Hi! We've made motors and gear units for other people's appliances for years, and now two retail chains want a complete product from us: a round robot vacuum cleaner with a laser scanner, for flats with hard floors and rugs. Plan on 30,000 a year. It sells in the middle of the market, so it should feel solid, but cost counts in every choice. I'd like the drives to be units that we can test on our own benches before they go in, and sell as spares.

It has to get under furniture with 110 mm of room and between chair legs 400 mm apart, and weigh no more than 4 kg. It should cross 12 mm door sills and drive at 0.25 m/s or more. It must not fall down stairs, and it has to notice what it hits, and on which side. In corners it should sweep at least 40 mm past its own body. We need 2 kPa of suction at full power and at least 500 ml for dust. It runs on 14.4 V, and at its lowest suction it should draw 19.5 W and last 3.8 hours. Owners must be able to empty it and pull hair off the main brush without tools.

It has to charge on the dock that we already have: 24 V, two sprung contacts 85 mm apart, which meet the underside 51.5 mm behind the robot's nose and 12 mm above the floor. The laser must be class 1. The chains also want a UV lamp that shines on the floor, and it has to go dark when somebody picks the robot up. Leave places under the rear where a mop plate can hook on later.

## Design

**A wheel that climbs, under a low roof**

Height and sills pull against each other, so I start with the wheel. A 66 mm tyre meets a 12 mm sill 25.5 mm ahead of its axle (√(33² − 21²)). At 3.4 kg the robot weighs 33 N. I put about 12 N on each drive wheel and the rest on a front caster, so lifting a wheel over the sill takes 12 × 25.5 = 306 N mm, or 0.31 N m. An 80 mm tyre would need less grip to climb, but the axle would rise 7 mm and the mudguard's radius grow by another 7, and the whole robot would grow from 97 to 111 mm. That breaks the limit, so the tyre stays at 66.

Above it the stack is tight. The mudguard, of radius 36, reaches z 69, the wheel housing's roof 70.8, the shell's ceiling starts at 73, and the deck is at 79. The scanner's turret adds 18.

A rigid axle would lose its grip as soon as the belly, 10 mm up, rides on a sill. Each wheel therefore hangs on a gear arm that swings 29° about a pivot 49 mm ahead of the axle, which lets it drop 24.6 mm. A tension spring wound to pull 10 N acts 41 mm above the pivot, so it bears 10 × 41 / 49 = 8.4 N at the wheel. That is less than 12 N, so on a flat floor the arm lies on its upper stop and the robot's height is fixed.

The order along the body follows from the balance. Caster and side brushes are in front, then comes the battery, then the lamp, with the wheels near the middle, the roller just behind them and the bin at the back. The battery balances the bin. Under the nose, a ramp of 11° and a bumper edge 18 mm up let a sill slide beneath.

**What each motor has to turn**

I allow 6 N of drag on carpet, so each wheel needs 3 × 0.033 = 0.1 N m when running. A brushed 385 motor gives 8 mN m at 5000 rpm. Three spur stages, 12:48, 12:48 and 12:42, make 56:1. With a third lost in the gears that leaves 0.3 N m continuously and 0.6 N m at peak. A single worm of that ratio, at perhaps 40% efficiency, would give only 0.18 N m at the motor's rating. At 80 rpm the tyre runs at 0.066 × π × 80 / 60 = 0.28 m/s.

The last mesh carries 0.6 / 0.0147 = 41 N at peak. On 5 mm of face at module 0.7, with a form factor of a third, that is 35 MPa at the pinion's tooth root. That is not for a stall, so the bridge limits the motor's current to 0.85 A. Whether the pinion bears even short peaks isn't shown: it must be checked against the fatigue strength of warm, damp nylon.

The side brushes use the same first two gears with a 36-tooth output, which makes 48:1. A 1.2 mN m motor then gives about 0.04 N m, against the 0.03 that I allow for tufts on carpet. The roller's 390 motor turns it at 10:1, about 950 rpm and, if a fifth is lost, 0.095 N m, against 0.06 allowed. One stepped first gear serves all five gearboxes, so one mould makes 150,000 a year. Acetal gears run against nylon ones, since like pairs wear faster.

The scanner turns at 300 rpm, driven by a round belt at 5:1. A motor on the axis would save the belt, but the hollow post is needed for the infrared data link, with the supply coils round it. Slip rings would see 300 × 60 × 3.8 = 68,000 turns on every charge, hence the coils. The motor has 3.5 mN m at the head before belt losses, and I expect to need about 3. That is thin, so the head's drag must be measured with the belt on, and a stronger motor chosen if it falls short.

**Dirt, air and light**

The roller has four TPE blades moulded over an ABS core, and sweeps back over a floor lip into the bin. I considered a floating head. It would follow deep carpet, but it needs a moving seal between roller and bin, so the head is screwed down. The guard comes off with two finger catches and the roller lifts out.

The bin's plan inside is about 150 cm², and about 40 mm of height lies below the filter: 600 ml. It slides out backward on the chassis' rails when a sprung button is pressed. The owner lifts the filter out to empty it. Air passes mesh, foam and HEPA filter to a fan with a 54 mm impeller. At 20,000 rpm its tip would run at 56.5 m/s, so ρu² would be 3.8 kPa. I count on half of that, and 1.9 is too little even before the filters. The motor therefore runs at 24,000 rpm: the tip reaches 67.9 m/s, ρu² is 5.5 kPa and half of it 2.75. Power grows with the cube of speed, so the fan draws 42 W at full power instead of 24.5.

The UV lamp is four 275 nm LEDs in an open chromed trough, because ordinary clear plastics stop that light. A finger on each gear arm works a switch near the end of the wheel's drop, and this cuts lamp and drives.

Three infrared cliff sensors look down, one at the nose and one behind each side brush. The front one is 20 to 35 mm ahead of the caster's contact, depending on how that has swivelled. Braking at 3 m/s² takes 0.28² / 6 = 13 mm.

The bumper moves 4 mm back on two steel leaves and presses a long-lever switch near each end. Ramps in its stop slots turn a push from the side into a backward push at that end.

**Supply and leads**

19.5 W for 3.8 hours is 74 Wh, or 5.15 Ah at 14.4 V, so the pack is 4S2P with 5.2 Ah. At that setting the roller takes 0.6 A at 12 V, or 7.2 W, the side brushes 2.9 W and the lamp 1.3 W. That leaves 8 W for wheels, electronics and a slow fan. The main board lies flat over the battery, with plugs along its edges. Leads to the arms, the shell and the bumper have slack loops.

**Making and closing it**

At 30,000 a year nearly every shape is injection moulded: PC-ABS for chassis, shell and bumper, ABS for most housings, glass-filled nylon for the gear arms and the fan, and polycarbonate for the bin and the clear windows. The big shells are 3 mm thick and small housings 1.8, with draft on the deep walls. Where I can, notches are formed by mould halves that shut on each other at 3°, which saves slides. Chassis, shell, bumper, bin and a few small parts still need some. Stepped pins and axles are cold headed, charging pads and bumper leaves stamped, foam parts die-cut. Motors, bearings, plain pins, pack, HEPA filter and laser module are bought.

The wheel, brush, roller, fan and scanner units are built on benches, and can all be tested there once the covers of side brush drives and fan have screws of their own. Then the chassis takes its sensors, caster and roller head, next the drives, the main board and the bin, and then the top shell with eight screws from below. Bumper, battery, roller, guard and side brushes follow. For service, a wheel module comes out once the bumper, the top shell and its housing are off: its loose pivot pin is pushed out with a rod.

**Against the brief**

- Height 97 mm of 110, body width 355 mm of 400, mass 3.4 kg of 4: met.
- Speed 0.28 m/s, for 0.25: met by ratio and rating.
- 12 mm sill: the wheels' torque suffices. Whether the caster cup, the side brush hubs and the roller's guard with its wires, which hang down to 6, 2.4 and 3.5 mm, slide up on it is to be tested, and so is grip, because with the belly on the sill only the springs press the wheels down. On a smooth edge the tyres need a friction of 25.5 / 21 = 1.2, more than TPE can be trusted for, so the tread must hook on or be made coarser.
- Stairs: to be tested. No cliff sensor looks down at the rear, so it may reverse only over floor that it has just crossed.
- Bumps: missed for an edge between 79 and 97 mm up, which hits the fixed turret, where no switch feels it. Lower down, to be tested: the springs absorb little of a hit at full speed, and two 4 mm pegs at the bumper's ends take the rest. For that high edge the turret's cover, and with it the collar at its foot, must be sprung before release and press a switch on each side; how much room its legs then need round the turning head is to be worked out.
- Corner reach 53 mm past the body, for 40: met.
- Dust 600 ml, for 500: met.
- Suction 2 kPa: to be tested with the filters in; half of 5.5 kPa is 2.75, which leaves 0.75 for their losses. The suction measured then sets the fan's top speed in the controller. Whether so small a motor stays cool at 42 W is to be tested too.
- 19.5 W and 3.8 hours: 74.9 / 19.5 = 3.84 h with a new pack, if my power budget holds; to be tested. An aged pack will fall short; if that or the budget fails you, the pack needs cells of more than 2.6 Ah.
- Tool-free emptying and roller cleaning: met. A side brush needs a screwdriver.
- Dock: met, with pads at x ±42.5, 51.5 mm behind the nose and 12 mm up, and a charger chosen for 24 V.
- Class 1 laser: met by the bought module's rating.
- UV dark when lifted: missed. The lamp goes dark only once a wheel has nearly dropped, so it still shines during the first 20 mm or so of lift. Stray light is to be tested. Before release the lamp needs its own switch on each arm, which cuts it as soon as the arm leaves its upper stop; where that switch and its leads fit between motor, mudguard and housing is to be worked out. The lamp will then go dark on sills too, and whether it stays lit on rugs, where the wheels' pull draws the arms down, is to be tested. Until it has them, leave it unplugged in any robot that goes to a home.
- Mop plate: met, with two hooked recesses beside the bin; the plate itself is still to be designed.
- Bench-tested units and spares: met for wheels, roller and scanner. Missed for side brush drives and fan, whose covers are held only by the screws into chassis and shell; each cover needs screws of its own.
- Middle price: not costed; parts, moulds and labour must be priced before release.

The model doesn't yet have the changes needed before release: its turret is still fixed, its lamp still shares the drives' switches, and the covers of side brush drives and fan lack screws of their own.

Two weak spots stay open. The turret's four fixed legs, 7.2 mm each on a radius of 34.7, shade 13% of the scanner's circle, which the robot's own turning has to fill in. And the fixed head will clean deep carpet less well. Mapping and pick-up on rugs are to be tested; if they suffer, the legs must be thinner or the head must float.

design.py (build123d, millimetres) builds the pieces and their assembly, and ends with product, the parts list, where each made piece names the folder of its shop programs. Its other words: bodies: what moves as one, the first standing still; joins: how the copies of a body hold; joints: a tree, each at 0 in the pose drawn; stops: copies that meet at the end of a range; couples: gears, screws, belts and cables; followers: pushed along until they touch; rolls: how it runs on the floor; springs: their two ends; cables: drawn only; order: each copy with the way it comes from, and how far; show: about six seconds of the product at work; along: threaded on before the wire is fixed; limbs: a latch, tab or flap that bends as part of its piece; yearly: how many are made in a year; spec: the ratings, loads, sizes and flows of such a product; drives: what moves each axis. Part 1 of 4:

FILE: design.py
"""Robot vacuum cleaner with laser scanner. It stands on its wheels, front toward -y, left side toward +x."""
import math
from functools import cache

from build123d import *


# Mouldings
SKIN, WALL, THIN, RIB, DRAFT = 3, 2.5, 1.8, 1.4, 0.5  # outer shells, inner walls, small housings, ribs, degrees
ROUND_DRAFT, LEAD_IN, LAND = 1, 15, 2.9  # draft on round walls and at a bearing's seat; the length of that seat
SHUT_OFF = 3  # draft on the edges of notches, where the halves of a mould shut on each other
COVE, THIN_COVE = SKIN / 2, THIN / 2  # radii of the inside corners between walls: shells, small housings
KNURL = 0.18  # how much a knurl's crests are larger than their hole
PILOT, CLEAR = 2.3, 3.2  # holes for 2.9 thread-forming screws
SMALL_PILOT, SMALL_CLEAR = 1.75, 2.4  # holes for 2.2 thread-forming screws

# Body
RIM_R, BELLY, BELLY_R, RIM_RISE = 175, 10, 140, 10
FLOOR = BELLY + SKIN
NOSE_AT, NOSE_R, NOSE_SLOPE = (0, 45), 161, 0.195  # the ramp under the front
FRONT_AT, FRONT_R, FRONT_TOP = (0, 4), 161.5, 48  # the wall behind the bumper
SHOULDER = [(165, 10.5), (200, 25.5)]  # where the rear rim begins
SEAM, CEILING, ROOF, DECK, HEIGHT = 24, 73, 76, 79, 97  # seam, ceiling and roof
LEDGE_R, TRIM_R, TRIM_GAP, EDGE_R = 166, 158, 0.5, 4  # trim and top edge
SHELL_SCREWS = [(-63.5, -128), (63.5, -128), (-71, -21), (75, -37.5), (-153.7, -9), (153.7, -9), (-127, 96), (127, 96)]
SHELL_SEAT, SHELL_JOINT = 58.5, 61
TRIM_PEG_R, TRIM_PEGS, TRIM_PEG_D, TRIM_PLAY = 140, 8, 2.8, 0.7  # one hole and one slot locate the trim, the others have this play
FLOOR_RIBS = [(-107, 107, -28), (-107, 107, -8), (-64, 64, -51), (112.5, 143, 96), (-143, -112.5, 96)]  # from x, to x, y
FLOOR_SPINES, RIB_TOP = [(20, -28, 4), (56, -58.5, 4), (96, -28, -8), (63.5, -128, -100)], 30  # x, from y, to y
ROOF_RIBS, ROOF_SPINES, RIB_FOOT = [(-76, 76, -136), (-104, -38, 40), (-160, -30, 62)], [(76, -138, -108), (127, 86, 116)], 63
MOP_Z = 16.3
MOP_RECESS = [(117, 53.5), (170, 53.5), (170, 125), (113.5, 125), (113.5, 77), (117, 72)]
MOP_HOOK = [(128, 52), (129.6, 52), (129.6, 60), (132, 60), (132, 60.8), (129, 63.5), (128, 63.5)]
GRILLE_Y, GRILLE_Z, GRILLE_SLOT = [(46, 63), (65.5, 82.5)], (46, 50.5, 55, 59.5, 64), 3
BAY_HALF, BAY_Y, EAR_Y, EAR_SLOPE = 111, 80, 113, 0.567
BAY, SHELL_BAY = (BAY_HALF, BAY_Y, EAR_Y), (113.6, BAY_Y, 108.9)  # half width, front, ear; the chassis stands out from the shell as the bin's rail

# Fittings in the belly
HATCH, HATCH_TAB, HATCH_T = (-71, 71, -101, -57), (-33, 33, -109, -95), 2
HATCH_SCREWS, HATCH_HOOK_X = [(-26, -103), (26, -103)], 40
NOTCH_Z = 14.5  # the sills that the hatch's hooks and the guard's catches lie on
WELL, WELL_TOP, WELL_KEY = (-68.7, 68.7, -98.6, -59.6), 51, (64, 65.4, -93.6)  # takes a 4S2P pack of 18650 cells, one way round
PACK, CONTACT_Z, CONTACT_PITCH, CONTACT_EAR, CONTACT_SEAT = (135, 37, 37), 38, 3.96, (10, 5.8), 36
PAD_X, PAD_Y, PAD_Z, PAD_SIZE, PAD_T, PAD_TAB, PAD_TAB_H = 42.5, -124.5, 12.5, (23, 17), 0.46, 15, 6
UV_Y, UV_SIZE, UV_PITCH, UV_Z, UV_SCREW_X, UV_BOARD, UV_FLARE = -39, (76, 11), 15, 17.5, 44, (96, 19), 20
LABEL, MARK_AT, MARK_D = (-50.5, 50.5, -45, 2), (0, -19), 10  # the label's field and the moulded ring in it
CARPET_AT, WELL_D = (-25, -147), 7.1  # the carpet sensor looks through a hole as wide as the shell screws' wells
CARPET_SIZE, CARPET_Z = (10, 7), 20.5
CLIFFS = [(0, -150.5, 0), (141, -66.5, 245), (-141, -66.5, 295)]  # x, y, heading of the slot
CLIFF_SLOT, CLIFF_STEP, CLIFF_TOP, CLIFF_SCREW, CLIFF_RIM = (20, 6), 20, 28, 16, (24, 9)
SPEAKER_AT, SPEAKER_Z = (-134, 70), 25
BOARD, BOARD_Z, BOARD_T, SMALL_BOARD_T = (-68, 68, -115, -47), 59, 1.6, 1.2
BOARD_SCREWS = [(x, y) for x in (-50, 50) for y in (-92, -66)]
BOARD_RESTS = [(0, -95), (0, -63)]
REAR_PLUGS = {"speaker": -54, "battery": -40, "roller": -27, "scanner motor": -18, "scanner": 22, "lamp": 35, "fan": 46}  # x
FRONT_PLUGS = {"dock": -57, "carpet": -29, "front cliff": 19, "bumper": 35}  # x
SIDE_PLUGS = {"wheel": -58, "drop": -70, "bump": -77.5, "brush": -85, "cliff": -95}  # y
UV_WIRES, CLIFF_WIRES = (31, 7), 8.4  # where the leads are soldered in
BUTTONS, BUTTON_D, BUTTON_PEGS = [(-10, -88), (10, -88)], 13, [(-5, -112), (5, -112)]

# Bumper
BUMPER_AT, BUMPER_R, BUMPER_Z, BUMPER_END, BUMPER_TRAVEL = (0, 1.5), 177.5, 21.2, 0.5, 4
STRIP_R, STRIP_T, STRIP_END, STRIP_RIB_PITCH = (164.7, 175.7), 2, 6, 7
STRIP_SCREW_R, STRIP_SCREW_ANGLES, BOSS_TOP = 170.3, (10.4, 28, 47, 66.5, 85), 30  # angles from the front
STRIP_PLAY, STRIP_SEAT_D = 1, 5.2  # the two middle screws locate the strip; the others stand in slots that are this much longer, under their heads
STRIP_RELIEF = (30, 1.5)  # length and depth of the notches that clear the side cliff towers when the bumper sways
STOP_PEG, STOP_PEG_D, BUMPER_SWAY, SWAY_RAMP = (167.3, -1.8), 4, 3, 50  # pushed sideways, the end that is hit rides back on a ramp
WINDOW_HALF, WINDOW_Z, WINDOW_T = 135, (52, 66), 1.5
EYE_Z, EYE_R, EYE_HALF, EYE_CLIPS = 50.5, (165.3, 173.9), 108, (-96, 0, 96)  # obstacle sensor board
LEAF_T, LEAF_W, LEAF_Y, LEAF_Z, LEAF_SCREW_X = 0.3, 6, -159.5, 40, 9
LEAF_ROOT, LEAF_ARM, LEAF_TIP, LEAF_ANGLE, LEAF_RADIUS = (3, 17), 38, 5, 6.6, 4
BUMP_SWITCH, BUMP_LEVER, FINGER_X, FINGER_Y = (126, -69, 41), 21, 137.5, -79.25  # on the wheel housing, near each end of the bumper

# Caster
CASTER_AT, CASTER_R, CASTER_TRAIL = (0, -123), 21, 7.5
CASTER_ROLLER_D, CASTER_ROLLER_W, CASTER_WELL, STEM_TOP = 26, 22, 35, 44

# Gear cases: depths from the motor's face. Teeth, pins and journals get a PAO grease for plastics before the covers go on
LAYER_1, LAYER_2, LAYER_3, CASE_DEPTH, LAP = (2.4, 5.2), (5.5, 9.1), (9.4, 14.4), 14.9, 1.2
CASE_END, BUSH_SEAT, MOTOR_SCREW_SEAT, SHAFT_FLAT = CASE_DEPTH + THIN, (11.7, 15.7), 1.5, 0.3
PINION_TEETH, SHIFT, BACKLASH, PIN_D, PIN_PLAY = 12, 0.3, 0.16, 2, 0.3
MODULES, STEP_TEETH, STEP_WEB, WHEEL_WEB = (0.5, 0.6, 0.7), 48, 2, 1.9
WHEEL_TEETH, BRUSH_TEETH, IDLER_TEETH, SOCKET_TEETH = 42, 36, 36, 30
IDLER_BOSS_D = 3.7  # the idler's thrust collar and the boss under it stand beside the first gear's teeth
WHEEL_MESHES = [(PINION_TEETH, STEP_TEETH), (PINION_TEETH, STEP_TEETH), (PINION_TEETH, WHEEL_TEETH)]  # 56:1
BRUSH_MESHES = [*WHEEL_MESHES[:2], (PINION_TEETH, BRUSH_TEETH)]  # 48:1
ROLLER_MESHES = [(PINION_TEETH, STEP_TEETH), (PINION_TEETH, IDLER_TEETH), (IDLER_TEETH, SOCKET_TEETH)]  # 10:1


def toward(point, distance, angle):
    return point[0] + distance * math.cos(math.radians(angle)), point[1] + distance * math.sin(math.radians(angle))


def bearing(a, b):
    return math.degrees(math.atan2(b[1] - a[1], b[0] - a[0]))


def train(output, meshes, modules, headings):
    """The axes of a gear train, motor first, worked back from its output."""
    axes = [output]
    for teeth, module, heading in zip(meshes[::-1], modules[::-1], headings):
        axes.insert(0, toward(axes[0], module * sum(teeth) / 2, heading))
    return axes


# Wheel modules; points are (y, z)
TYRE_D, TYRE_W, WHEEL_X, TREAD_ROWS, TREAD_DEPTH, HUB_R = 66, 18, 119.3, 26, 1.6, 29.5
HUB_W, HUB_BEAD, TYRE_STRETCH = TYRE_W - 1, (2.4, 0.8), 1.25  # width and height of the bead round its middle; how much smaller the tyre is moulded
AXLE, PIVOT, DROP = (7, TYRE_D / 2), (-42, 26.5), 29  # pivot and drop in degrees
PIVOT_BORE = 3.1
PIVOT_STEPS = [(PIVOT_BORE - 0.06, -7.5, 19.5), (4.4, 19.5, 20.5)]  # the loose pin, which the wheel housing keeps in: diameter, from, to
PIVOT_HOLES = [(PIVOT_BORE, 125, 148.4), (4.8, 148.4, 160)]  # diameter, from x, to x
ARM_X, ARM_HEADING, MUDGUARD_R, ARM_RIBS = 129, 162, 36, (-1.5, 1)
WHEEL_AXES = train(AXLE, WHEEL_MESHES, MODULES, [ARM_HEADING] * 3)
ARM_SCREWS = [toward(AXLE, 21.5, 55), (-30, 27.5), toward(WHEEL_AXES[0], 8.9, ARM_HEADING)]
AXLE_STEPS = [(3.6, -16, -3.2), (3.96, -3.2, 6), (4.6, 6, 11.3), (3.96, 11.3, 15.4)]  # diameter, from, to
WHEEL_OPENING = [(108.5, -30), (128.6, -30), (128.6, -38.5), (146.6, -38.5), (146.6, 28.5), (131.6, 28.5), (131.6, 45), (108.5, 45)]
HOUSING_TYRE, HOUSING_ARM = (108.3, 131.6, -57.5, 45.2), (120, 146.6, -57.5, 29)
HOUSING_Z, HOUSING_STEP, HOUSING_FEET = 31, 62.3, [(114, -64), (119, 52), (141, 36)]
SPRING_X, SPRING_PEG, SPRING_POST, SPRING_PEG_D, SPRING_D, SPRING_WIRE, STOP_Y = 139.5, (-52, 67.9), (26, 68.5), 4.3, 6.4, 0.7, -27
DROP_SWITCH, DROP_FINGER_Y = (124.7, -22.9, AXLE[1] + MUDGUARD_R), -29  # under the housing's roof; where the arm's finger stands when the wheel has dropped

# Side brushes
BRUSH_AT, BRUSH_HUB_R, BRUSH_REACH, BRUSH_ARM_R, DOME_AT = (104.5, -94), 13.5, 89, 28, (102, -91.5)
BRUSH_ARM_Z, SQUARE, SQUARE_TURN, DOME_FOOT_R = (2.9, 6.1), 5, 45, 30
STUD_AT, STUD_D, STUD_HEAD, STUD_TOP = (10.3, 0), 2.6, 3.4, 7.8  # each arm's barbed stud, pulled through the hub
TUFT_Z, TUFT_SLOPE, WIPE = 4.1, 8, 0.3  # free, a tuft reaches 5 below the floor; brushes and lip are drawn this far into it
BRUSH_AXES = train(BRUSH_AT, BRUSH_MESHES, MODULES, [216.5, 99.5, 21])
BRUSH_SEAT, BRUSH_SCREWS = 25, [(125, -73), (81.5, -123), (79, -67.5)]
BRUSH_FACE = BRUSH_SEAT + CASE_END

# Roller and guard; points are (y, z)
ROLLER, ROLLER_R, CORE_R, CORE_X, BLADES, TWIST, BLADE_T, ROLLER_TURN = (41, 18), 18 + WIPE, 9, (-78.5, 76), 4, 90, 1.6, -14
BLADE_RING = 2  # a ring at each end ties the blades together, clamped between core and plug
ROLLER_AXES = train(ROLLER, ROLLER_MESHES, (MODULES[0], MODULES[1], MODULES[1]), [142] * 3)
DRIVE_X, DRIVE_FOOT_R, DRIVE_EARS = 88.2, 14.5, [(11.5, 20), (42, 47)]
DRIVE_SCREWS = [toward(ROLLER_AXES[0], 8.9, 142), (28.5, 47), (48, 32)]
ROLLER_PIN_STEPS = [(3.3, -6.5, 1.5), (2.96, 1.5, 9.5)]  # knurl and journal: diameter, from, to
ARCH_R, THROAT_HALF, CAP_X = 20.3, 34, (78.3, 87)
RING_RELIEF = (8, 0.6)  # radius and depth: the roller housing bears on the socket bearing's outer ring only
HEAD_SCREWS, HEAD_SEAT = [(-30, 6), (30, 6), (100, 66), (-96, 66)], 22
HEAD_SOCKET_D, HEAD_PLAY = 6.6, 0.8  # the two front bosses locate the roller housing; its rear sockets and holes are this much longer
GUARD, MOUTH = (-88, 93.5, 14, 77), (-81.5, 80, 20.5, 60.5)
GUARD_TABS, CATCH_X, CATCH_W, CATCH_ROOM, SOLE_Z = (-62, 0, 62), 47.5, 21, 71.5, 4.5
SOLE_SCREWS = [(x, 69.5) for x in (-69, -23, 23, 69)]
WIRE_X, WIRE_D, WIRE_BEND = 27, 1, 2
WIRE_PATH = [(18.5, FLOOR - 0.2), (18.5, 4), (51, 4), (57.5, 10.5), (64, 10.5)]
LIP = [(65.6, 8), (65.6, 10), (59.4, 10), (56.3, 0.2 - WIPE), (57.1, -WIPE), (60.2, 9), (64.6, 9), (64.6, 8)]

# Bin
BIN_R, BIN_HALF, BIN_LOW_HALF, BIN_Y, BIN_TOP, BIN_WALL = 174.6, 112.9, 110.6, 81.3, 72.3, 2.6
BIN_UPPER, BIN_LOWER = (BIN_HALF, BIN_Y, 110.4), (BIN_LOW_HALF, BIN_Y, 113.9)  # half width, front, ear; the step between them lies on the rails
BIN_HEADROOM = 0.15  # under the shell's two skids
CREASE_AT, CREASE_R, CREASE_SLOPE = (0, -37), 159, 0.16
INLET, OUTLET = (-33, 33, 24.5, 38), (47, 93, 63.1, 69)  # x, x, z, z
LATCH_TOWER = [(-28.5, 146), (28.5, 146), (32, 180), (-32, 180)]
LATCH_AT, LATCH_RING, LATCH_Z, LATCH_TRAVEL, LATCH_HALF = (0, 160), (23, 25.5), 50, 2.5, 22
BUTTON_SPRING = (8, 0.6)  # outside, wire
GASKET_T, GASKET_W, GASKET_SQUEEZE = 3, 2.2, 0.8
SEAL_T, SEAL_H, SEAL_GAP, FLAP_T = 2, 1.5, 1.5, 0.5  # foam round lid and filter, its height, and the gap that it fills
LID_T, LID_OPEN, LID_GRIP = 2.2, 118, (48, 150)
LID_CATCH_ANGLE, LID_CATCH_W, LID_CATCH_Z, LID_CATCH_BITE, LID_CATCH_BEND = 23, 4, (63.5, 66.25), 0.5, 7
HOOK_Y, HOOK_BITE, HOOK_RAMP, HOOK_RAKE, HOOK_RIBS, LATCH_RIB_X = 154, 1.6, 25, 8, (-8, 0, 8), 14
KNUCKLE_DROP, GUSSET_X = 1.6, (92, 97, 102, 107)
LID_HINGE = (BIN_Y + BIN_WALL + SEAL_GAP + LID_T, BIN_TOP - LID_T)
FRAME_Z, FRAME_T, FRAME_RIBS, FRAME_BAR, FILTER_HALF = 55, 1.8, (-43, 0, 43), 113, 89  # 600 ml lie under the frame
MESH_T, FOAM_T, HEPA_T, FILTER_CLIPS = 0.3, 2, 6, (100, 126)

# Fan
FAN_AT, FAN_Z, FAN_TOP, IMPELLER_R, IMPELLER_BLADES, FAN_EYE, DUCT_R = (70, 39), 48.6, 61.2, 27, 9, 32, 163
IMPELLER_Z, IMPELLER_T = FAN_Z + THIN + 0.7, 1.3
FAN_SCREWS, FAN_MOTOR_R, FAN_MOTOR_Z = [(51, 4), (98, 12), (135, 81), (37, 68)], 17, 44.5

# Laser scanner
SCANNER_AT, TURRET_R, TURRET_RIM, TURRET_LEG_R, TURRET_LEG_D, SCANNER_R, SCANNER_Z = (0, 25), 38.5, 91.5, 34.7, 7.2, 30, 62
SCANNER_SCREWS = [toward((0, 0), 41, a) for a in (60, 120, 240, 300)]
BELT_D, BELT_Z, BELT_SPAN, PULLEY_D, SCANNER_PULLEY_D = 1.5, 67.7, 49.3, 11.4, 57
OPTICS_SCREWS, OPTICS_Z, GATE_AT, COIL_LEADS = [(-18, -8), (18, -8)], 79.5, (-22, 0), [(-6, 0), (6, 0)]
RING_TEETH, INDEX_TOOTH = 15, 5  # one tooth is only so many degrees wide, and marks zero
SCANNER_BOARD, SCANNER_BOARD_Z, SCANNER_BOARD_SCREWS, SCANNER_PLUG_X = (-27, 24, -14, 20), 56, [(-17, 14), (17, 14)], 12

# Bought motors: can diameter and length, shaft diameter and length, boss diameter and height, screw pitch and thread
MOTOR_385, MOTOR_390 = (27.7, 37.8, 2.3, 12, 10, 2, 16, 2.5), (27.7, 46.8, 2.3, 12, 10, 2, 16, 2.5)
MOTOR_500, MOTOR_300 = (32, 19.5, 2, 8, 6, 1.2, 17, 2), (24.4, 12.3, 2, 8, 6, 1.2, 17, 2)
SWITCH_PITCH, TAG_PITCH, SWITCH_T, LEVER_AT, LEVER_L, LEVER_LIFT, LEVER_SWING = 6.5, 5.08, 5.8, (-5.4, 5.3), 10.8, 12.5, 10.5  # 13 x 6 microswitch


# ---------------------------------------------------------------- outlines and features

def disc(d, at=(0, 0)):
    return Face(Wire.make_circle(d / 2, Plane((*at, 0))))


def poly(points, r=0):
    turn = sum(a[0] * b[1] - a[1] * b[0] for a, b in zip(points, [*points[1:], points[0]]))
    face = Face(Wire.make_polygon(points if turn > 0 else points[::-1]))
    return face.fillet_2d(r, face.vertices()) if r else face


def rect(x0, x1, y0, y1, r=0):
    return poly([(x0, y0), (x1, y0), (x1, y1), (x0, y1)], r)


def centred(w, h, at=(0, 0), r=0):
    return rect(at[0] - w / 2, at[0] + w / 2, at[1] - h / 2, at[1] + h / 2, r)


def hull(*circles):
    """The tight line round circles (x, y, r)."""
    def tangent(a, b):
        return bearing(a, b) - math.degrees(math.acos((a[2] - b[2]) / math.dist(a[:2], b[:2])))

    here, angle, runs = max(circles, key=lambda c: toward((0, 0), c[0], 1)[0] + toward((0, 0), c[1], 1)[1] + c[2]), 1, []
    while True:
        turn, there = min(((tangent(here, c) - angle) % 360, c) for c in circles if math.dist(here[:2], c[:2]) > abs(here[2] - c[2]))
        if (angle := angle + turn) >= 361:
            break
        runs.append((here, there, angle))
        here = there
    edges = []
    for (a, b, angle), (*_, after) in zip(runs, [*runs[1:], (runs[0][2] + 360,)]):
        edges.append(Edge.make_line(toward(a, a[2], angle), toward(b, b[2], angle)))
        edges.append(Edge.make_three_point_arc(*(toward(b, b[2], t) for t in (angle, (angle + after) / 2, after))))
    return Face(Wire(edges))


def slot(length, width, at=(0, 0)):
    return hull(*((at[0] + s * (length - width) / 2, at[1], width / 2) for s in (-1, 1)))


def long_hole(d, play, at, origin):
    """A hole that is longer by the play along the line from origin, the way in which two mouldings shrink apart."""
    return Location(at, bearing(origin, at)) * slot(d + play, d)


def grown(outline, by):
    return Face(outline.face().outer_wire().offset_2d(by, Kind.INTERSECTION)) if by else outline.face()


def flipped(points):
    return [(-x, y) for x, y in points]


def both(*outlines):
    """Outlines on the left side, and their mirror images on the right."""
    faces = [f for outline in outlines for f in outline.faces()]
    return faces + [f.mirror(Plane.YZ) for f in faces]


def drawn(outlines, z0, z1, draft=DRAFT, on=Plane.XY):
    """Outlines, true to size at z0, extruded to z1; their walls lean in by the draft, or out if it is negative."""
    way, solids = math.copysign(1, z1 - z0), []
    for face in [f for o in (outlines if isinstance(outlines, list) else [outlines]) for f in o.faces()]:
        solid = Solid.extrude(Pos(0, 0, z0) * face, (0, 0, z1 - z0))
        if draft:
            solid = solid.draft([f for f in solid.faces() if abs(f.normal_at().Z) < 0.5], Plane((0, 0, z0), z_dir=(0, 0, way)), draft)
        solids.append(on.location * solid)
    return solids[0] if len(solids) == 1 else Part(solids)


def edges_at(shape, z):
    """The edges that lie flat on a level."""
    return [edge for edge in shape.edges() if all(abs((edge @ t).Z - z) < 0.001 for t in (0, 0.3, 1))]


def rounded(outline, r):
    """An outline with all its corners rounded."""
    face = outline.face()
    runs = face.outer_wire().order_edges()
    corners = [a @ 1 for a, b in zip(runs, [*runs[1:], runs[0]]) if (a % 1).get_angle(b % 0) > 1]
    return face.fillet_2d(r, [v for v in face.vertices() if any((Vector(v) - at).length < 0.001 for at in corners)]) if corners else face


def coved(outline, mouth, floor, r, draft=DRAFT):
    """The room of a pocket, rounded where its walls meet each other and its floor."""
    room = drawn(rounded(outline, r + 0.1 + lean(abs(mouth - floor), draft)), mouth, floor, draft)
    return room.fillet(r, edges_at(room, floor))


def floor_rounded(room, r):
    """A room with an uneven floor, rounded where that meets its walls."""
    floors, walls = ([edge for face in room.faces() if low < face.normal_at().Z < high for edge in face.edges()] for low, high in ((-2, -0.5), (-0.5, 0.5)))
    return room.solid().fillet(r, [edge for edge in floors if edge in walls])


def pins(places, d, z0, z1, draft=0):
    return drawn([disc(d, at) for at in places], z0, z1, draft)


def join(*features):
    add([solid for feature in features for solid in feature.solids()])


def cut(*features):
    add([solid for feature in features for solid in feature.solids()], mode=Mode.SUBTRACT)


def pad(outlines, z0, z1, draft=DRAFT, on=Plane.XY):
    join(drawn(outlines, z0, z1, draft, on))


def pocket(outlines, z0, z1, draft=DRAFT, on=Plane.XY):
    cut(drawn(outlines, z0, z1, draft, on))


def holes(places, d, z0, z1):
    cut(pins(places, d, z0, z1))


def bores(places, d, mouth, bottom):
    """Cored holes with draft, true to size at half their depth."""
    cut(pins(places, d + lean(abs(mouth - bottom)), mouth, bottom, DRAFT))


def profile(*points):
    """A closed outline; a point with a third entry is the middle of an arc."""
    edges, points = [], [*points, points[0]]
    for k, (a, b) in enumerate(zip(points, points[1:])):
        if len(b) == 3:
            edges.append(Edge.make_three_point_arc(a, b[:2], points[k + 2]))
        elif len(a) == 2:
            edges.append(Edge.make_line(a, b))
    face = Face(Wire(edges))
    return face if face.normal_at().Z > 0 else -face


def turned(section, at=(0, 0)):
    """A section (r, z) revolved about an upright axis."""
    return Pos(*at) * Rot(0, 0, 100) * Solid.revolve(Plane.XZ.location * section, 360, Axis.Z)


def lean(height, draft=DRAFT):
    return height * math.tan(math.radians(draft))


def other_hand(part):
    with BuildPart() as other:
        mirror(part, about=Plane.XZ)
    return other.part


def round_front(radius, angle):
    """A point on the bumper's circle, so many degrees from the front."""
    return toward(BUMPER_AT, radius, angle - 90)


STRIP_SCREWS = [round_front(STRIP_SCREW_R, s * a) for s in (-1, 1) for a in STRIP_SCREW_ANGLES]
TRIM_PEGS_AT = [toward((0, 0), TRIM_PEG_R, (k + 0.5) * 360 / TRIM_PEGS) for k in range(TRIM_PEGS)]
TURRET_LEGS = [toward(SCANNER_AT, TURRET_LEG_R, a) for a in range(45, 360, 90)]
SHELL_GATE = toward(SCANNER_AT, TURRET_R - 2.5, 270)
CLIFF_PLACES = [Location((x, y, 0), heading) for x, y, heading in CLIFFS]
PACK_AT = (0, (WELL[2] + WELL[3]) / 2, (BELLY + HATCH_T + WELL_TOP) / 2)
CONTACT_AT = (-HATCH_HOOK_X, PACK_AT[1] + PACK[1] / 2, CONTACT_Z)
CONTACT_SCREWS = [(CONTACT_AT[0] + s * CONTACT_EAR[0], CONTACT_AT[1] + CONTACT_EAR[1]) for s in (-1, 1)]


# ---------------------------------------------------------------- chassis and shells

def bay_plan(half, front, ear):
    side = [(half, front), (half, ear + (half - BAY_HALF) * EAR_SLOPE), (200, ear + (200 - BAY_HALF) * EAR_SLOPE), (200, 200)]
    return poly(side + flipped(side)[::-1])


def ahead_of_shoulders():
    side = [*SHOULDER, (200, -200)]
    return poly(side + flipped(side)[::-1])


def body_plan(bay, inset=0):
    """The outline of the body without bumper and bin."""
    half, front, ear = bay
    rear = disc(2 * (RIM_R - inset)) - Pos(0, 1.1 * inset) * ahead_of_shoulders()
    nose = disc(2 * (FRONT_R - inset), FRONT_AT) & rect(-200, 200, -200, 12 + inset)
    return ((rear + nose) - bay_plan(half + inset, front - inset, ear - 1.15 * inset)).face()


@cache
def over_belly(lift):
    """All that lies above the underside, raised by lift."""
    z = BELLY + lift
    rim = poly([(0, z), (BELLY_R, z), (2 * RIM_R - BELLY_R, z + 2 * RIM_RISE), (2 * RIM_R - BELLY_R, 90), (0, 90)])
    nose = poly([(0, z - 50 * NOSE_SLOPE), (NOSE_R - 50, z - 50 * NOSE_SLOPE), (NOSE_R + 120, z + 120 * NOSE_SLOPE), (NOSE_R + 120, 95), (0, 95)])
    return turned(rim) & turned(nose, NOSE_AT)


def standing(outlines, top, draft=DRAFT):
    """Bosses and ribs that stand on the chassis floor."""
    return Part([s for solid in drawn(outlines, top, BELLY, -draft).solids() for s in (solid & over_belly(WALL / 2)).solids()])


def ribs(crossing, spines):
    """Ribs across the robot, and pairs of ribs along it."""
    return [rect(x0, x1, y - RIB / 2, y + RIB / 2) for x0, x1, y in crossing] + both(*(rect(x - RIB / 2, x + RIB / 2, y0, y1) for x, y0, y1 in spines))


def brush_dome(inset):
    return profile((0, 6.5 + inset), (17, 6.5 + inset), (22.5 - inset / 3, 7.4 + inset, "arc"), (27 - inset * 0.8, 9.8 + inset * 0.7), (29.5 - inset, 18 + inset), (0, 18 + inset))


def housing_plan(by=0):
    return grown(rect(*HOUSING_TYRE) + rect(*HOUSING_ARM), by)


def housing_corner():
    return rect(134.8, 160, -70, -47)  # left open beside the chassis wall


def switch_pegs(x, y):
    return [disc(2, (x + s * SWITCH_PITCH / 2, y)) for s in (-1, 1)]


def stop_slot():
    """The room of the bumper's stop peg: open outward, with a ramp on its inner side and one that centres it at the end of its stroke."""
    x, y, r = STOP_PEG[0] - 0.15, STOP_PEG[1], STOP_PEG_D / 2
    ramp = BUMPER_SWAY * math.tan(math.radians(SWAY_RAMP))
    return hull((x, y, r), (x - BUMPER_SWAY, y + ramp, r), (x, y + BUMPER_TRAVEL, r), (x + 10, y + BUMPER_TRAVEL, r), (x + 10, y, r))


def wall_notches():
    """The notches in the battery well, for hatch hooks and battery lead, and those for the guard's catches."""
    return [*drawn(both(centred(10.2, 3.4, (HATCH_HOOK_X, WELL[3] + 1.4))), NOTCH_Z, WELL_TOP + 3, -SHUT_OFF).solids(),
            *drawn(both(centred(CATCH_W + 1, 6, (CATCH_X, BAY_Y - 1))), NOTCH_Z, SEAM + 1, -SHUT_OFF).solids()]


@cache
def make_chassis():
    tub, room = drawn(body_plan(BAY), SEAM, 0, ROUND_DRAFT), drawn(body_plan(BAY, WALL), SEAM, 0, ROUND_DRAFT)
    domes, brushes = [DOME_AT, *flipped([DOME_AT])], [BRUSH_AT, *flipped([BRUSH_AT])]
    pads = [(s * PAD_X, PAD_Y) for s in (-1, 1)]
    slots = slot(*CLIFF_SLOT) - centred(1.4, 10)
    front = rect(-200, 200, -200, 7.8)
    brush_feet, housing_feet = BRUSH_SCREWS + flipped(BRUSH_SCREWS), HOUSING_FEET + flipped(HOUSING_FEET)
    uv_screws, leaf_seat, leaf_rest = [(s * UV_SCREW_X, UV_Y) for s in (-1, 1)], LEAF_ROOT[1] - 2, LEAF_Z - LEAF_W / 2 - 0.1
    side_boss, in_wall = max(SHELL_SCREWS), disc(2 * FRONT_R - WALL, FRONT_AT)
    apron = hull((0, CASTER_AT[1], 24.5), (-12, -153.5, 3), (12, -153.5, 3)) & rect(-30, 30, -160, -118)
    notches = [Pos(*BUMPER_AT) * Rot(0, 0, s * a) * centred(21 if a < 80 else 16, 20, (0, -171)) for s in (-1, 1) for a in STRIP_SCREW_ANGLES]
    ledge = (disc(2 * LEDGE_R) & rect(-200, 200, -200, 11)) + both(rect(160, 171.3, -6.4, 7, 1)) - disc(2 * FRONT_R - WALL, FRONT_AT)
    ledge -= [n - disc(2 * FRONT_R + 1.6, FRONT_AT) - rect(-200, 200, -6.4, 20) for n in notches]
    ledge -= both(stop_slot())
    coaming = housing_plan(THIN) - housing_plan() - housing_corner()
    cliff_tower = slot(25, 10.4) + hull((10, 0, 1.2), (CLIFF_SCREW, 0, 1.3)) + disc(4.6, (CLIFF_SCREW, 0))
    with BuildPart() as chassis:
        # tub, with the side brush domes and their feet, the apron round the caster and the rims of the side cliff windows
        join(tub & over_belly(0))
        join(*(turned(brush_dome(0), at) & tub for at in domes), drawn(apron, SEAM, 0) & over_belly(-0.8) & tub)
        join(*(drawn(outline, SEAM, 0) & over_belly(-0.5) & tub for outline in [*(disc(2 * DOME_FOOT_R, at) for at in domes), *(place * slot(*CLIFF_RIM) for place in CLIFF_PLACES[1:])]))
        cut(*(turned(brush_dome(WALL), at) & room for at in domes))
        cut(floor_rounded(room & over_belly(SKIN), 1))
        # ledge and wall behind the bumper, seat of its leaves
        pad(ledge, SEAM, SEAM - WALL, 0)
        pad((disc(2 * FRONT_R, FRONT_AT) - disc(2 * (FRONT_R - WALL + 0.1), FRONT_AT)) & front, SEAM, FRONT_TOP)
        join(drawn(rect(-leaf_seat, leaf_seat, LEAF_Y, -156), leaf_rest, FRONT_TOP - 2), drawn(rect(-leaf_seat - 0.4, leaf_seat + 0.4, LEAF_Y - 1, -156), SEAM, leaf_rest))
        cut(drawn([place * rect(-13.5, 22, -6, 6) for place in CLIFF_PLACES[1:]], CLIFF_TOP, FRONT_TOP + 1, -DRAFT),
            drawn([disc(SMALL_PILOT, (s * LEAF_SCREW_X, LEAF_Z)) for s in (-1, 1)], -LEAF_Y, 150, 0, Plane.XZ))
        # wells and seats
        join(standing([grown(rect(*HATCH, 2) + rect(*HATCH_TAB), 2), *(centred(33, 28, at, 3) for at in pads)], 14.5),
             standing(both(grown(poly(MOP_RECESS), WALL) & body_plan(BAY, 1)), MOP_Z + WALL),
             standing([place * cliff_tower for place in CLIFF_PLACES], CLIFF_TOP),
             standing([disc(27.4, SPEAKER_AT) - disc(24.4, SPEAKER_AT) - centred(10, 8, toward(SPEAKER_AT, 12, 0))], SPEAKER_Z, ROUND_DRAFT),
             standing([disc(CARPET_SIZE[0] + 3.6, CARPET_AT)], CARPET_Z + 5),
             pins(brushes, 2 * BRUSH_HUB_R + 5.5, 8, 13.3, ROUND_DRAFT))
        join(standing(grown(rect(*WELL, 2), WALL - 0.7), WELL_TOP + 2.2),
             standing(disc(2 * CASTER_R + 5, CASTER_AT) + rect(-13, 13, WELL[2] - 6, WELL[2] - 1), CASTER_WELL + WALL, ROUND_DRAFT),
             standing(both(coaming, rect(125.5, ARM_X - 0.4, -47, -37), *(disc(6.2, at) for at in HOUSING_FEET)), HOUSING_Z),
             drawn([centred(28, 23, at, 1.5) for at in pads], 16.5, PAD_Z))
        # ribs, bosses and pegs
        join(standing(ribs(FLOOR_RIBS[:3], FLOOR_SPINES), RIB_TOP), standing(ribs(FLOOR_RIBS[3:], []), SEAM - 0.5))
        join(standing([disc(9, at) for at in SHELL_SCREWS], SHELL_JOINT),
             standing([disc(6.2, at) for at in brush_feet], BRUSH_SEAT),
             standing([disc(6.2, at) for at in HEAD_SCREWS] + [disc(5.2, at) for at in HATCH_SCREWS], HEAD_SEAT),
             standing([disc(5.2, at) + centred(3, 4, (at[0], at[1] - 2)) for at in CONTACT_SCREWS], CONTACT_SEAT),
             standing([rect(x - 2.2, x + 2.2, y, FLOOR_RIBS[2][2]) for x, y in CONTACT_SCREWS], RIB_TOP),
             standing(both(centred(8, 7, toward(side_boss, 5, 0)) & in_wall), FRONT_TOP - 1), standing(both(centred(3.6, 7, toward(side_boss, 4.5, 180))), HOUSING_Z - 1),
             pins(uv_screws, 5, FLOOR, UV_Z, DRAFT),
             pins(BOARD_SCREWS, 6.2, WELL_TOP + 1, BOARD_Z, DRAFT),
             pins(BOARD_RESTS, 3, WELL_TOP + 1, BOARD_Z, DRAFT),
             pins([CASTER_AT], 8.5, CASTER_WELL, STEM_TOP, DRAFT))
        # recesses in the underside
        cut(coved(rect(*WELL, 2), BELLY, WELL_TOP, THIN_COVE) - drawn(rect(*WELL_KEY[:2], WELL[2] - 1, WELL_KEY[2]), BELLY, WELL_TOP, -DRAFT),
            drawn(rect(*HATCH, 2) + rect(*HATCH_TAB, 2), BELLY + HATCH_T, 5, -DRAFT),
            coved(disc(2 * CASTER_R + 2.2, CASTER_AT), 5, CASTER_WELL, WALL / 2, ROUND_DRAFT),
            drawn([centred(28, 23, at, 1.5) for at in pads], PAD_Z, 5, -DRAFT),
            drawn([centred(24, 18, at, 1) for at in pads], PAD_Z + WALL, 22, -DRAFT),
            drawn(rect(*LABEL, 5), BELLY + 0.5, 5, 0),
            drawn(both(poly(MOP_RECESS)), MOP_Z, 5, -DRAFT))
        cut(pins(brushes, 2 * BRUSH_HUB_R + 1.8, 5, 11, ROUND_DRAFT), drawn(disc(MARK_D, MARK_AT) - disc(MARK_D - 2.4, MARK_AT), BELLY + 0.9, BELLY, 0))
        join(*(hook & over_belly(0) for hook in drawn(both(poly(MOP_HOOK)), MOP_Z + 1, 5).solids()))
        # openings
        cut(pins(SHELL_SCREWS, WELL_D, BELLY - 1, SHELL_SEAT, DRAFT),
            drawn(both(poly(WHEEL_OPENING)), BELLY - 1, HOUSING_Z + 1, -DRAFT),
            drawn(rect(*GUARD, 2) + rect(-DRIVE_X - CASE_END - 0.4, GUARD[0] + 3, ROLLER[0] - 13.8, ROLLER[0] + 13.8), 5, FLOOR + COVE, 0),
            drawn(slot(*UV_SIZE, (0, UV_Y)), 5, FLOOR, 0),
            drawn([place * slots for place in CLIFF_PLACES], CLIFF_STEP, 5, -DRAFT),
            drawn([place * (slot(22, 7.4) - centred(1.4, 10)) for place in CLIFF_PLACES], CLIFF_STEP, CLIFF_TOP, -DRAFT),
            drawn([centred(1.2, PAD_TAB, (x + s * (PAD_SIZE[0] / 2 - 0.5), y)) for x, y in pads for s in (-1, 1)], PAD_Z, 22, 0),
            *wall_notches(),
            pins([CARPET_AT], WELL_D, 5, CARPET_Z), pins([CARPET_AT], CARPET_SIZE[0] + 0.1, CARPET_Z, CARPET_Z + 6, -DRAFT),
            drawn(both(centred(6, 6, (HOUSING_TYRE[0] - 1, PIVOT[0]))), PIVOT[1] - 3, HOUSING_Z + 1, -DRAFT),  # a rod pushes the pivot pin out through here
            pins(brushes, 11, 5, 14))
        # holes
        cut(*(drawn(disc(d, PIVOT), s * x0, s * x1, 0, Plane.YZ) for s in (-1, 1) for d, x0, x1 in PIVOT_HOLES),
            pins([CASTER_AT], 4.1, CASTER_WELL, STEM_TOP),
            pins(SHELL_SCREWS, CLEAR, SHELL_SEAT, SHELL_JOINT),
            pins(HATCH_SCREWS, SMALL_PILOT, BELLY, HEAD_SEAT - 1.5),
            pins(uv_screws, SMALL_PILOT, BELLY + 1.6, UV_Z),
            drawn([place * disc(SMALL_PILOT, (CLIFF_SCREW, 0)) for place in CLIFF_PLACES], 19, CLIFF_TOP, 0))
        bores(housing_feet, PILOT, HOUSING_Z, 17.5)
        bores(brush_feet, PILOT, BRUSH_SEAT, 16.8)
        bores(HEAD_SCREWS, PILOT, HEAD_SEAT, FLOOR)
        bores(CONTACT_SCREWS, SMALL_PILOT, CONTACT_SEAT, CONTACT_SEAT - 9)
        bores(BOARD_SCREWS, PILOT, BOARD_Z, WELL_TOP + 1)
    return chassis.part


def rim_section(radius, bottom, top, edge, draft=DRAFT):
    """Half of a drum with draft and a round top edge."""
    r = radius - lean(top - edge - bottom, draft)
    return profile((0, bottom), (radius, bottom), (r, top - edge), (*toward((r - edge, top - edge), edge, 45), "arc"), (r - edge, top), (0, top))


def shell_reliefs():
    """The rooms that bumper and bin take from the top shell."""
    bay = drawn(bay_plan(*SHELL_BAY), SEAM, CEILING)
    return drawn(ahead_of_shoulders(), SEAM, DECK + 1), bay.fillet(THIN_COVE, edges_at(bay, CEILING))


def hook_lead_in():
    """The ramp under the shell's rim that presses the bin's hook down."""
    start = (RIM_R - 4, CEILING - 0.1)
    end = toward(start, 25, 24)
    return drawn(poly([start, (end[0], start[1]), end]), -12, 12, 0, Plane.YZ)


def fan_duct_plan(by):
    return hull((*FAN_AT, FAN_EYE / 2 + 1 + by), (OUTLET[0] + 1, 77, 2 + by), (OUTLET[1] - 1, 77, 2 + by)) & rect(0, 120, 0, 78.5)


def grille_slots():
    return [rect(*span, z - GRILLE_SLOT / 2, z + GRILLE_SLOT / 2, 1) for span in GRILLE_Y for z in GRILLE_Z]


@cache
def make_top_shell():
    skirt = disc(2 * FRONT_R + 0.4, FRONT_AT) & rect(-200, 200, -200, 12)
    groove = (disc(2 * RIM_R - 8) - disc(2 * TRIM_R + 6)) & rect(-200, 200, 18, 200)  # keeps the rim's wall even
    grooves = [*(groove & body_plan(SHELL_BAY, SKIN + 0.5)).faces(), *((groove & grown(bay_plan(*SHELL_BAY), -0.5)) - [centred(2.4, 40, (x, 165)) for x in HOOK_RIBS]).faces()]
    scanner_screws = [(x + SCANNER_AT[0], y + SCANNER_AT[1]) for x, y in SCANNER_SCREWS]
    with BuildPart() as shell:
        add(turned(rim_section(RIM_R, SEAM, DECK, EDGE_R)))
        cut(*shell_reliefs())
        pad(skirt, CEILING, FRONT_TOP)
        pad(disc(2 * LEDGE_R) & rect(-200, 200, -200, 12), CEILING, ROOF, 0)
        fillet([edge for edge in edges_at(shell.part, CEILING) if math.dist(tuple(edge @ 0.5)[:2], FRONT_AT) < FRONT_R + 1 and (edge @ 0.5).Y < 0], COVE)
        cut(coved(body_plan(SHELL_BAY, SKIN), SEAM, CEILING, COVE))
        pocket(disc(2 * (TRIM_R + TRIM_GAP)), ROOF, DECK, 0)
        cut(*(coved(outline, CEILING - COVE, ROOF, COVE, 0) for outline in grooves))
        holes([at for at in SHELL_SCREWS if abs(at[0]) > 150], 9.8, FRONT_TOP, SHELL_JOINT)
        # ribs, bosses, fan duct and turret collar
        pad([rib & body_plan(SHELL_BAY, 1.5) for rib in ribs(ROOF_RIBS, ROOF_SPINES)], ROOF, RIB_FOOT)
        pad(fan_duct_plan(1.6) - fan_duct_plan(0), CEILING, FAN_TOP + THIN)
        pad([disc(6.4, at) for at in SHELL_SCREWS], ROOF, SHELL_JOINT)
        pad([disc(6.4, at) for at in FAN_SCREWS], CEILING, FAN_TOP + THIN)
        pad([disc(6.4, at) for at in scanner_screws], CEILING, SCANNER_Z + 2)
        pad([disc(2.5, at) for at in BUTTON_PEGS], CEILING, CEILING - 2.8, 0)
        pad(disc(2 * TURRET_R, SCANNER_AT) - disc(2 * TURRET_R - 4, SCANNER_AT) - [disc(TURRET_LEG_D + 0.3, at) + disc(5, toward(at, 3, 45 + 90 * k)) for k, at in enumerate(TURRET_LEGS)], ROOF, DECK + 3)
        pad(disc(4.4, SHELL_GATE), ROOF, DECK + 3)  # takes the sprue
        for s in (-1, 1):  # skids that keep the bin level on its rails
            pad(poly([(BAY_Y - 1, BIN_TOP + BIN_HEADROOM), (100, BIN_TOP + BIN_HEADROOM), (108, CEILING + 0.1), (BAY_Y - 1, CEILING + 0.1)]), s * (BIN_HALF - BIN_WALL), s * (SHELL_BAY[0] + 1), 0, Plane.YZ)
        # openings
        pocket(rect(-THROAT_HALF, THROAT_HALF, 70, 85), SEAM, ROLLER[1] + ARCH_R)
        pocket(rect(*OUTLET, 2), -76, -82, 0, Plane.XZ)
        pocket(grille_slots(), 145, 180, 0, Plane.YZ), pocket(grille_slots(), -145, -180, 0, Plane.YZ)
        pocket(centred(20, 25, (FRONT_PLUGS["bumper"], -155)), FRONT_TOP, FRONT_TOP + 12)  # for the plug of the bumper's lead
        pocket(rect(-11, 11, 147.5, HOOK_Y + 0.05), CEILING, ROOF, 0)  # for the bin's hook, which the gaskets hold against it; the bin can be pushed 0.8 past
        cut(hook_lead_in())
        holes([SCANNER_AT], 2 * SCANNER_R + 2.6, CEILING, ROOF)
        holes(BUTTONS, BUTTON_D + 0.8, CEILING, ROOF)
        holes(TURRET_LEGS, CLEAR, CEILING, ROOF)
        round_hole, slotted = TRIM_PEGS_AT[0], TRIM_PEGS_AT[TRIM_PEGS // 2]
        pocket([disc(TRIM_PEG_D + 0.1, round_hole), Location(slotted, bearing(round_hole, slotted)) * slot(TRIM_PEG_D + 2 * TRIM_PLAY, TRIM_PEG_D + 0.1)], CEILING, ROOF, 0)
        holes([at for at in TRIM_PEGS_AT if at not in (round_hole, slotted)], TRIM_PEG_D + 2 * TRIM_PLAY, CEILING, ROOF)
        bores(SHELL_SCREWS + FAN_SCREWS + scanner_screws, PILOT, SHELL_JOINT, CEILING)
    return shell.part


def make_top_trim():
    with BuildPart() as trim:
        pad(disc(2 * TRIM_R), ROOF, DECK, 0)
        chamfer(trim.edges().group_by(Axis.Z)[-1], 0.6)
        pad([disc(TRIM_PEG_D, at) for at in TRIM_PEGS_AT], ROOF, CEILING + 0.2, 0)
        chamfer(trim.edges().group_by(Axis.Z)[0], 0.6)
        holes([SCANNER_AT], 2 * (TURRET_R + TRIM_GAP), ROOF, DECK)
        holes(BUTTONS, BUTTON_D + 0.6, ROOF, DECK)
    return trim.part


def make_turret_cover():
    legs = [(x - SCANNER_AT[0], y - SCANNER_AT[1]) for x, y in TURRET_LEGS]
    with BuildPart() as cover:
        add(turned(rim_section(TURRET_R, TURRET_RIM, HEIGHT, 3)))
        cut(turned(rim_section(TURRET_R - THIN, TURRET_RIM, HEIGHT - THIN, 1.2)))
        join(*(leg & turned(rim_section(TURRET_R - 0.1, ROOF, HEIGHT - 0.5, 3, 0.1)) for leg in pins(legs, TURRET_LEG_D, HEIGHT - 1, ROOF, DRAFT).solids()))
        bores(legs, PILOT, ROOF, HEIGHT - 3)
    return cover.part


def make_button_pad():
    with BuildPart() as buttons:
        pad([disc(BUTTON_D, at) for at in BUTTONS], CEILING - 1.4, DECK + 0.2)
        pad([centred(3, 20, (x, y - 14)) for x, y in BUTTONS], CEILING - 1.4, CEILING - 0.4, 0)  # spring arms
        pad(centred(26, 7, (0, BUTTON_PEGS[0][1]), 2), CEILING - 1.4, CEILING, 0)
        pocket([disc(BUTTON_D - 2.6, at) for at in BUTTONS], CEILING - 1.4, DECK - 1.3)
        pad([disc(2.8, at) for at in BUTTONS], DECK - 1, BOARD_Z + BOARD_T + 5.2)
        holes(BUTTON_PEGS, 2.6, CEILING - 2, CEILING)
    return buttons.part

def make_battery_hatch():
    hook = [(WELL[3] - 1.6, BELLY + 1), (WELL[3] - 0.3, BELLY + 1), (WELL[3] - 0.3, 14.5), (WELL[3] + 0.6, 14.85), (WELL[3] + 0.6, 15.4), (WELL[3] - 0.7, 16.6), (WELL[3] - 1.4, 16.6)]
    with BuildPart() as hatch:
        pad(grown(rect(*HATCH, 2) + rect(*HATCH_TAB, 2), -0.3) - disc(2 * CASTER_R + 2.4, CASTER_AT), BELLY, BELLY + HATCH_T, 0)
        for s in (-1, 1):
            pad(poly(hook), s * HATCH_HOOK_X - 4, s * HATCH_HOOK_X + 4, 0, Plane.YZ)
        holes(HATCH_SCREWS, SMALL_CLEAR, BELLY, BELLY + HATCH_T)
        holes(HATCH_SCREWS, 4.8, BELLY, BELLY + 0.8)
    return hatch.part


@cache
def make_battery_foam():
    with BuildPart() as foam:
        pad(centred(100, 16, r=1), 0, 1.5, 0)
    return foam.part


@cache
def make_charging_pad():
    half, t = PAD_SIZE[0] / 2, PAD_T
    flat = half - 2 * t
    tab = profile((flat, -t), (*toward((flat, t), 2 * t, -45), "arc"), (half, t), (half, PAD_TAB_H), (half - t, PAD_TAB_H), (half - t, t), (*toward((flat, t), t, -45), "arc"), (flat, 0))
    with BuildPart() as contact:
        pad(centred(2 * flat, PAD_SIZE[1], r=0.9), -t, 0, 0)
        pad(both(tab), -PAD_TAB / 2 - 0.02, PAD_TAB / 2 + 0.02, 0, Plane.XZ)  # tabs
    return contact.part


def make_uv_reflector():
    length, width = UV_SIZE
    with BuildPart() as reflector:
        pad(slot(length - 0.3, width - 0.3), FLOOR, BELLY + 0.2, 0)
        pad(centred(length + 4, width + 3, r=2), FLOOR, FLOOR + 1.3, 0)
        pad(slot(length - 2.2, width - 2.2), FLOOR + 1.3, UV_Z, UV_FLARE)
        pocket(slot(length - 2, width - 2), BELLY + 0.2, UV_Z - 1, UV_FLARE)
        pocket([centred(5, 4.2, ((k - 1.5) * UV_PITCH, 0)) for k in range(4)], UV_Z - 1, UV_Z, 0)
    return reflector.part


@cache
def make_cliff_lens():
    with BuildPart() as lens:
        pad(grown(slot(*CLIFF_SLOT) & rect(0.7, 20, -9, 9), -0.1), CLIFF_STEP, CLIFF_STEP - 1.7, 0)
        pad(grown(slot(22, 7.4) & rect(0.7, 20, -9, 9), -0.1), CLIFF_STEP, CLIFF_STEP + 1, 0)
    return lens.part


# ---------------------------------------------------------------- bumper

def bumper_drum(inset):
    return turned(rim_section(BUMPER_R - inset, BUMPER_Z, DECK, EDGE_R), BUMPER_AT)


def window_plan(by):
    return rect(-WINDOW_HALF - by, WINDOW_HALF + by, WINDOW_Z[0] - by, WINDOW_Z[1] + by, 5 + by)


def window_room():
    """The window's opening and rebate in the bumper."""
    return (drawn(window_plan(0), 100, 190, 0, Plane.XZ) - bumper_drum(WINDOW_T)) + drawn(window_plan(-2), 100, 190, 0, Plane.XZ)


def bumper_room():
    inner = BUMPER_R - SKIN
    section = poly([(0, BUMPER_Z), (inner, BUMPER_Z), (inner - lean(53), DECK - 4), (inner - 1.4, DECK - 2.7), (STRIP_R[0], ROOF + 0.5), (STRIP_R[0], DECK + 1), (0, DECK + 1)])
    return turned(section, BUMPER_AT)


@cache
def make_bumper():
    wall = disc(2 * BUMPER_R - WALL, BUMPER_AT)
    bosses = [Pos(*BUMPER_AT) * Rot(0, 0, s * a) * (disc(5, (0, -STRIP_SCREW_R)) + rect(-1, 1, -BUMPER_R + 1.5, -STRIP_SCREW_R)) for s in (-1, 1) for a in STRIP_SCREW_ANGLES]
    clips = [(centred(8, 120, (x, -150)) & wall) - disc(2 * EYE_R[1] - 5, BUMPER_AT) for x in EYE_CLIPS]
    with BuildPart() as bumper:
        add(bumper_drum(0) & drawn(rect(-200, 200, -200, BUMPER_END), BUMPER_Z, DECK, 0))
        cut(bumper_room())  # top flange
        pad(bosses, BOSS_TOP, BUMPER_Z)
        join(*(finger & drawn(wall, BOSS_TOP, EYE_Z) for finger in drawn(both(rect(FINGER_X, BUMPER_R, BUMP_SWITCH[2] + 1.9, BUMP_SWITCH[2] + 3.9)), -FINGER_Y, 115, -DRAFT, Plane.XZ).solids()))  # switch fingers
        pad(clips, EYE_Z - 1.4, EYE_Z, 0), pad(clips, EYE_Z + SMALL_BOARD_T, EYE_Z + SMALL_BOARD_T + 1.4, 0)
        cut(window_room())
        bores(STRIP_SCREWS, SMALL_PILOT, BUMPER_Z, BOSS_TOP - 1.5)
    return bumper.part


def make_bumper_window():
    with BuildPart() as window:
        add(bumper_drum(0) & drawn(window_plan(-0.15), 100, 190, 0, Plane.XZ))
        cut(bumper_drum(WINDOW_T - 0.1))
    return window.part


def make_bumper_strip():
    under, ahead = BUMPER_Z - STRIP_T, rect(-200, 200, -200, STRIP_END)
    length, depth = STRIP_RELIEF
    relief = Location(BUMPER_AT, bearing(BUMPER_AT, CLIFFS[1])) * centred(10, length, (STRIP_R[0] + depth - 5, 0), 4)
    with BuildPart() as strip:
        pad((disc(2 * STRIP_R[1], BUMPER_AT) - disc(2 * STRIP_R[0], BUMPER_AT)) & ahead, BUMPER_Z, under, 0)
        pad((disc(2 * STRIP_R[1], BUMPER_AT) - disc(2 * STRIP_R[1] - 2.4, BUMPER_AT)) & ahead, under, under - 0.9, 0)
        webs = [Pos(*BUMPER_AT) * Rot(0, 0, k * STRIP_RIB_PITCH) * rect(-0.5, 0.5, -STRIP_R[1] + 0.5, -STRIP_R[1] + 5.5) for k in range(-13, 14)]
        pad([rib - [disc(STRIP_SEAT_D, at) for at in STRIP_SCREWS] for rib in webs if min(math.dist(tuple(rib.center())[:2], at) for at in STRIP_SCREWS) > 3.5], under, under - 0.9, 0)
        pad(both(disc(STOP_PEG_D, STOP_PEG)), BUMPER_Z, SEAM, 0)
        pocket(both(relief), under, BUMPER_Z, 0)
        holes(STRIP_SCREWS[::len(STRIP_SCREW_ANGLES)], SMALL_CLEAR, under, BUMPER_Z)
        pocket(both(*(long_hole(SMALL_CLEAR, STRIP_PLAY, round_front(STRIP_SCREW_R, a), round_front(STRIP_SCREW_R, 0)) for a in STRIP_SCREW_ANGLES[1:])), under, BUMPER_Z, 0)
        holes(STRIP_SCREWS, STRIP_SEAT_D, under - 1, under + 0.7)
    return strip.part


def bent_strip(corners, thickness, radius):
    """The edge of a strip bent through corners, with that inside radius."""
    middle = Wire.make_polygon(corners, close=False)
    middle = middle.fillet_2d(radius + thickness / 2, [v for v in middle.vertices() if any(math.dist((v.X, v.Y), c) < 0.01 for c in corners[1:-1])])
    left, right = (middle.offset_2d(thickness / 2, side=side, closed=False) for side in (Side.LEFT, Side.RIGHT))
    ends = [Edge.make_line(p, min((right @ 0, right @ 1), key=lambda q: (q - p).length)) for p in (left @ 0, left @ 1)]
    return Face(Wire([*left.edges(), *right.edges(), *ends]))


LEAF_KNEE = toward((LEAF_ROOT[1], -LEAF_T / 2), LEAF_ARM, -LEAF_ANGLE)
LEAF_PATH = [(LEAF_ROOT[0], -LEAF_T / 2), (LEAF_ROOT[1], -LEAF_T / 2), LEAF_KNEE, toward(LEAF_KNEE, LEAF_TIP, 30)]


@cache
def make_bumper_leaf():
    with BuildPart() as leaf:
        pad(bent_strip(LEAF_PATH, LEAF_T, LEAF_RADIUS), -LEAF_W / 2, LEAF_W / 2, 0)
        pocket(disc(SMALL_CLEAR, (LEAF_SCREW_X, 0)), -1, 1, 0, Plane.XZ)
    return leaf.part


# ---------------------------------------------------------------- caster

def caster_bowl(inset):
    r = CASTER_R - inset
    return profile((0, 6 + inset), (7, 6 + inset), (16 - inset * 0.6, 9 + inset * 0.8, "arc"), (r, 17), (r + lean(3), 20), (0, 20))


def caster_room():
    half = CASTER_ROLLER_W / 2 + 0.5
    return rect(-half, half, -30, 10) & disc(44, (0, CASTER_ROLLER_D / 2 + 0.8 - CASTER_TRAIL - 22))


def make_caster_cup():
    half, z, room = CASTER_ROLLER_W / 2 + 0.5, CASTER_ROLLER_D / 2, caster_room()
    clip = profile((-1.35, 4), (1.35, 4), (1.35, z - 0.76), (0, z + 1.55, "arc"), (-1.35, z - 0.76))
    with BuildPart() as cup:
        add(turned(caster_bowl(0)))
        cut(turned(caster_bowl(THIN)))
        add(drawn(grown(room, 1.5) & disc(2 * CASTER_R - 0.4), 29.2, 5, -DRAFT) & (turned(caster_bowl(0.5)) + drawn(disc(2 * CASTER_R - 0.4), 20, 30)))
        add([s & turned(caster_bowl(0.5)) for s in drawn(both(rect(half, 16.8, -CASTER_TRAIL - 3.1, -CASTER_TRAIL + 3.1)), 16.2, 5, -DRAFT).solids()])
        pad(disc(8, (0, 0)), 29, CASTER_WELL - 0.1)
        pocket(room, 27.6, 5, -DRAFT)
        pocket(Pos(-CASTER_TRAIL, 0) * clip, -15.2, 15.2, 0, Plane.YZ)
        holes([(0, 0)], STEM_STEPS[1][0] - KNURL, 27, CASTER_WELL)
    return cup.part


def make_caster_roller():
    r, half = CASTER_ROLLER_D / 2, CASTER_ROLLER_W / 2
    with BuildPart() as roller:
        add(turned(profile((0, -half), (r - 3.8, -half), (r, 0, "arc"), (r - 3.8, half), (0, half))))
        for s in (-1, 1):
            pocket(disc(16) - disc(6.6), s * half, s * 1.2, ROUND_DRAFT)
            pocket(disc(3.15), s * 2, s * half, -ROUND_DRAFT)
        holes([(0, 0)], 3.15, -2, 2)
    return roller.part


STEM_STEPS = [(6.5, 26.6, 27.6), (4.3, 27.6, CASTER_WELL - 0.5), (3.96, CASTER_WELL - 0.5, STEM_TOP + 2.5)]  # diameter, from, to
STEM_GROOVE = (3.2, STEM_TOP + 0.1, STEM_TOP + 0.75)  # for a DIN 6799 3.2 clip


def stepped(steps):
    return [(0, steps[0][1]), *(p for d, z0, z1 in steps for p in ((d / 2, z0), (d / 2, z1))), (0, steps[-1][2])]


def make_caster_stem():
    with BuildPart() as stem:
        add(turned(poly(stepped(STEM_STEPS))))
        chamfer(stem.edges().group_by(Axis.Z)[-1], 0.3)
        pocket(disc(6) - disc(STEM_GROOVE[0]), *STEM_GROOVE[1:], 0)
    return stem.part


# ---------------------------------------------------------------- gears and gear cases

@cache
def teeth(module, count, shift):
    """A 20 degree involute gear with a tooth on +x."""
    pitch, pressure = module * count / 2, math.radians(20)
    base, root, tip = pitch * math.cos(pressure), pitch - module * (1.25 - shift), pitch + module * (1 + shift)

    def half(r):
        roll = math.acos(min(base / r, 1))
        return math.degrees((math.pi / 2 + 2 * shift * math.tan(pressure) - BACKLASH / 2) / count + math.tan(pressure) - pressure - math.tan(roll) + roll)

    low = base if base > root + module / 5 else root
    flank = [(root, half(low))] * (low > root) + [(low, half(low)), ((low + tip) / 2, half((low + tip) / 2), "arc"), (tip, half(tip))]
    return profile(*((*toward((0, 0), p[0], k * 360 / count + s * p[1]), *p[2:]) for k in range(count) for s in (-1, 1) for p in flank[::-s]))
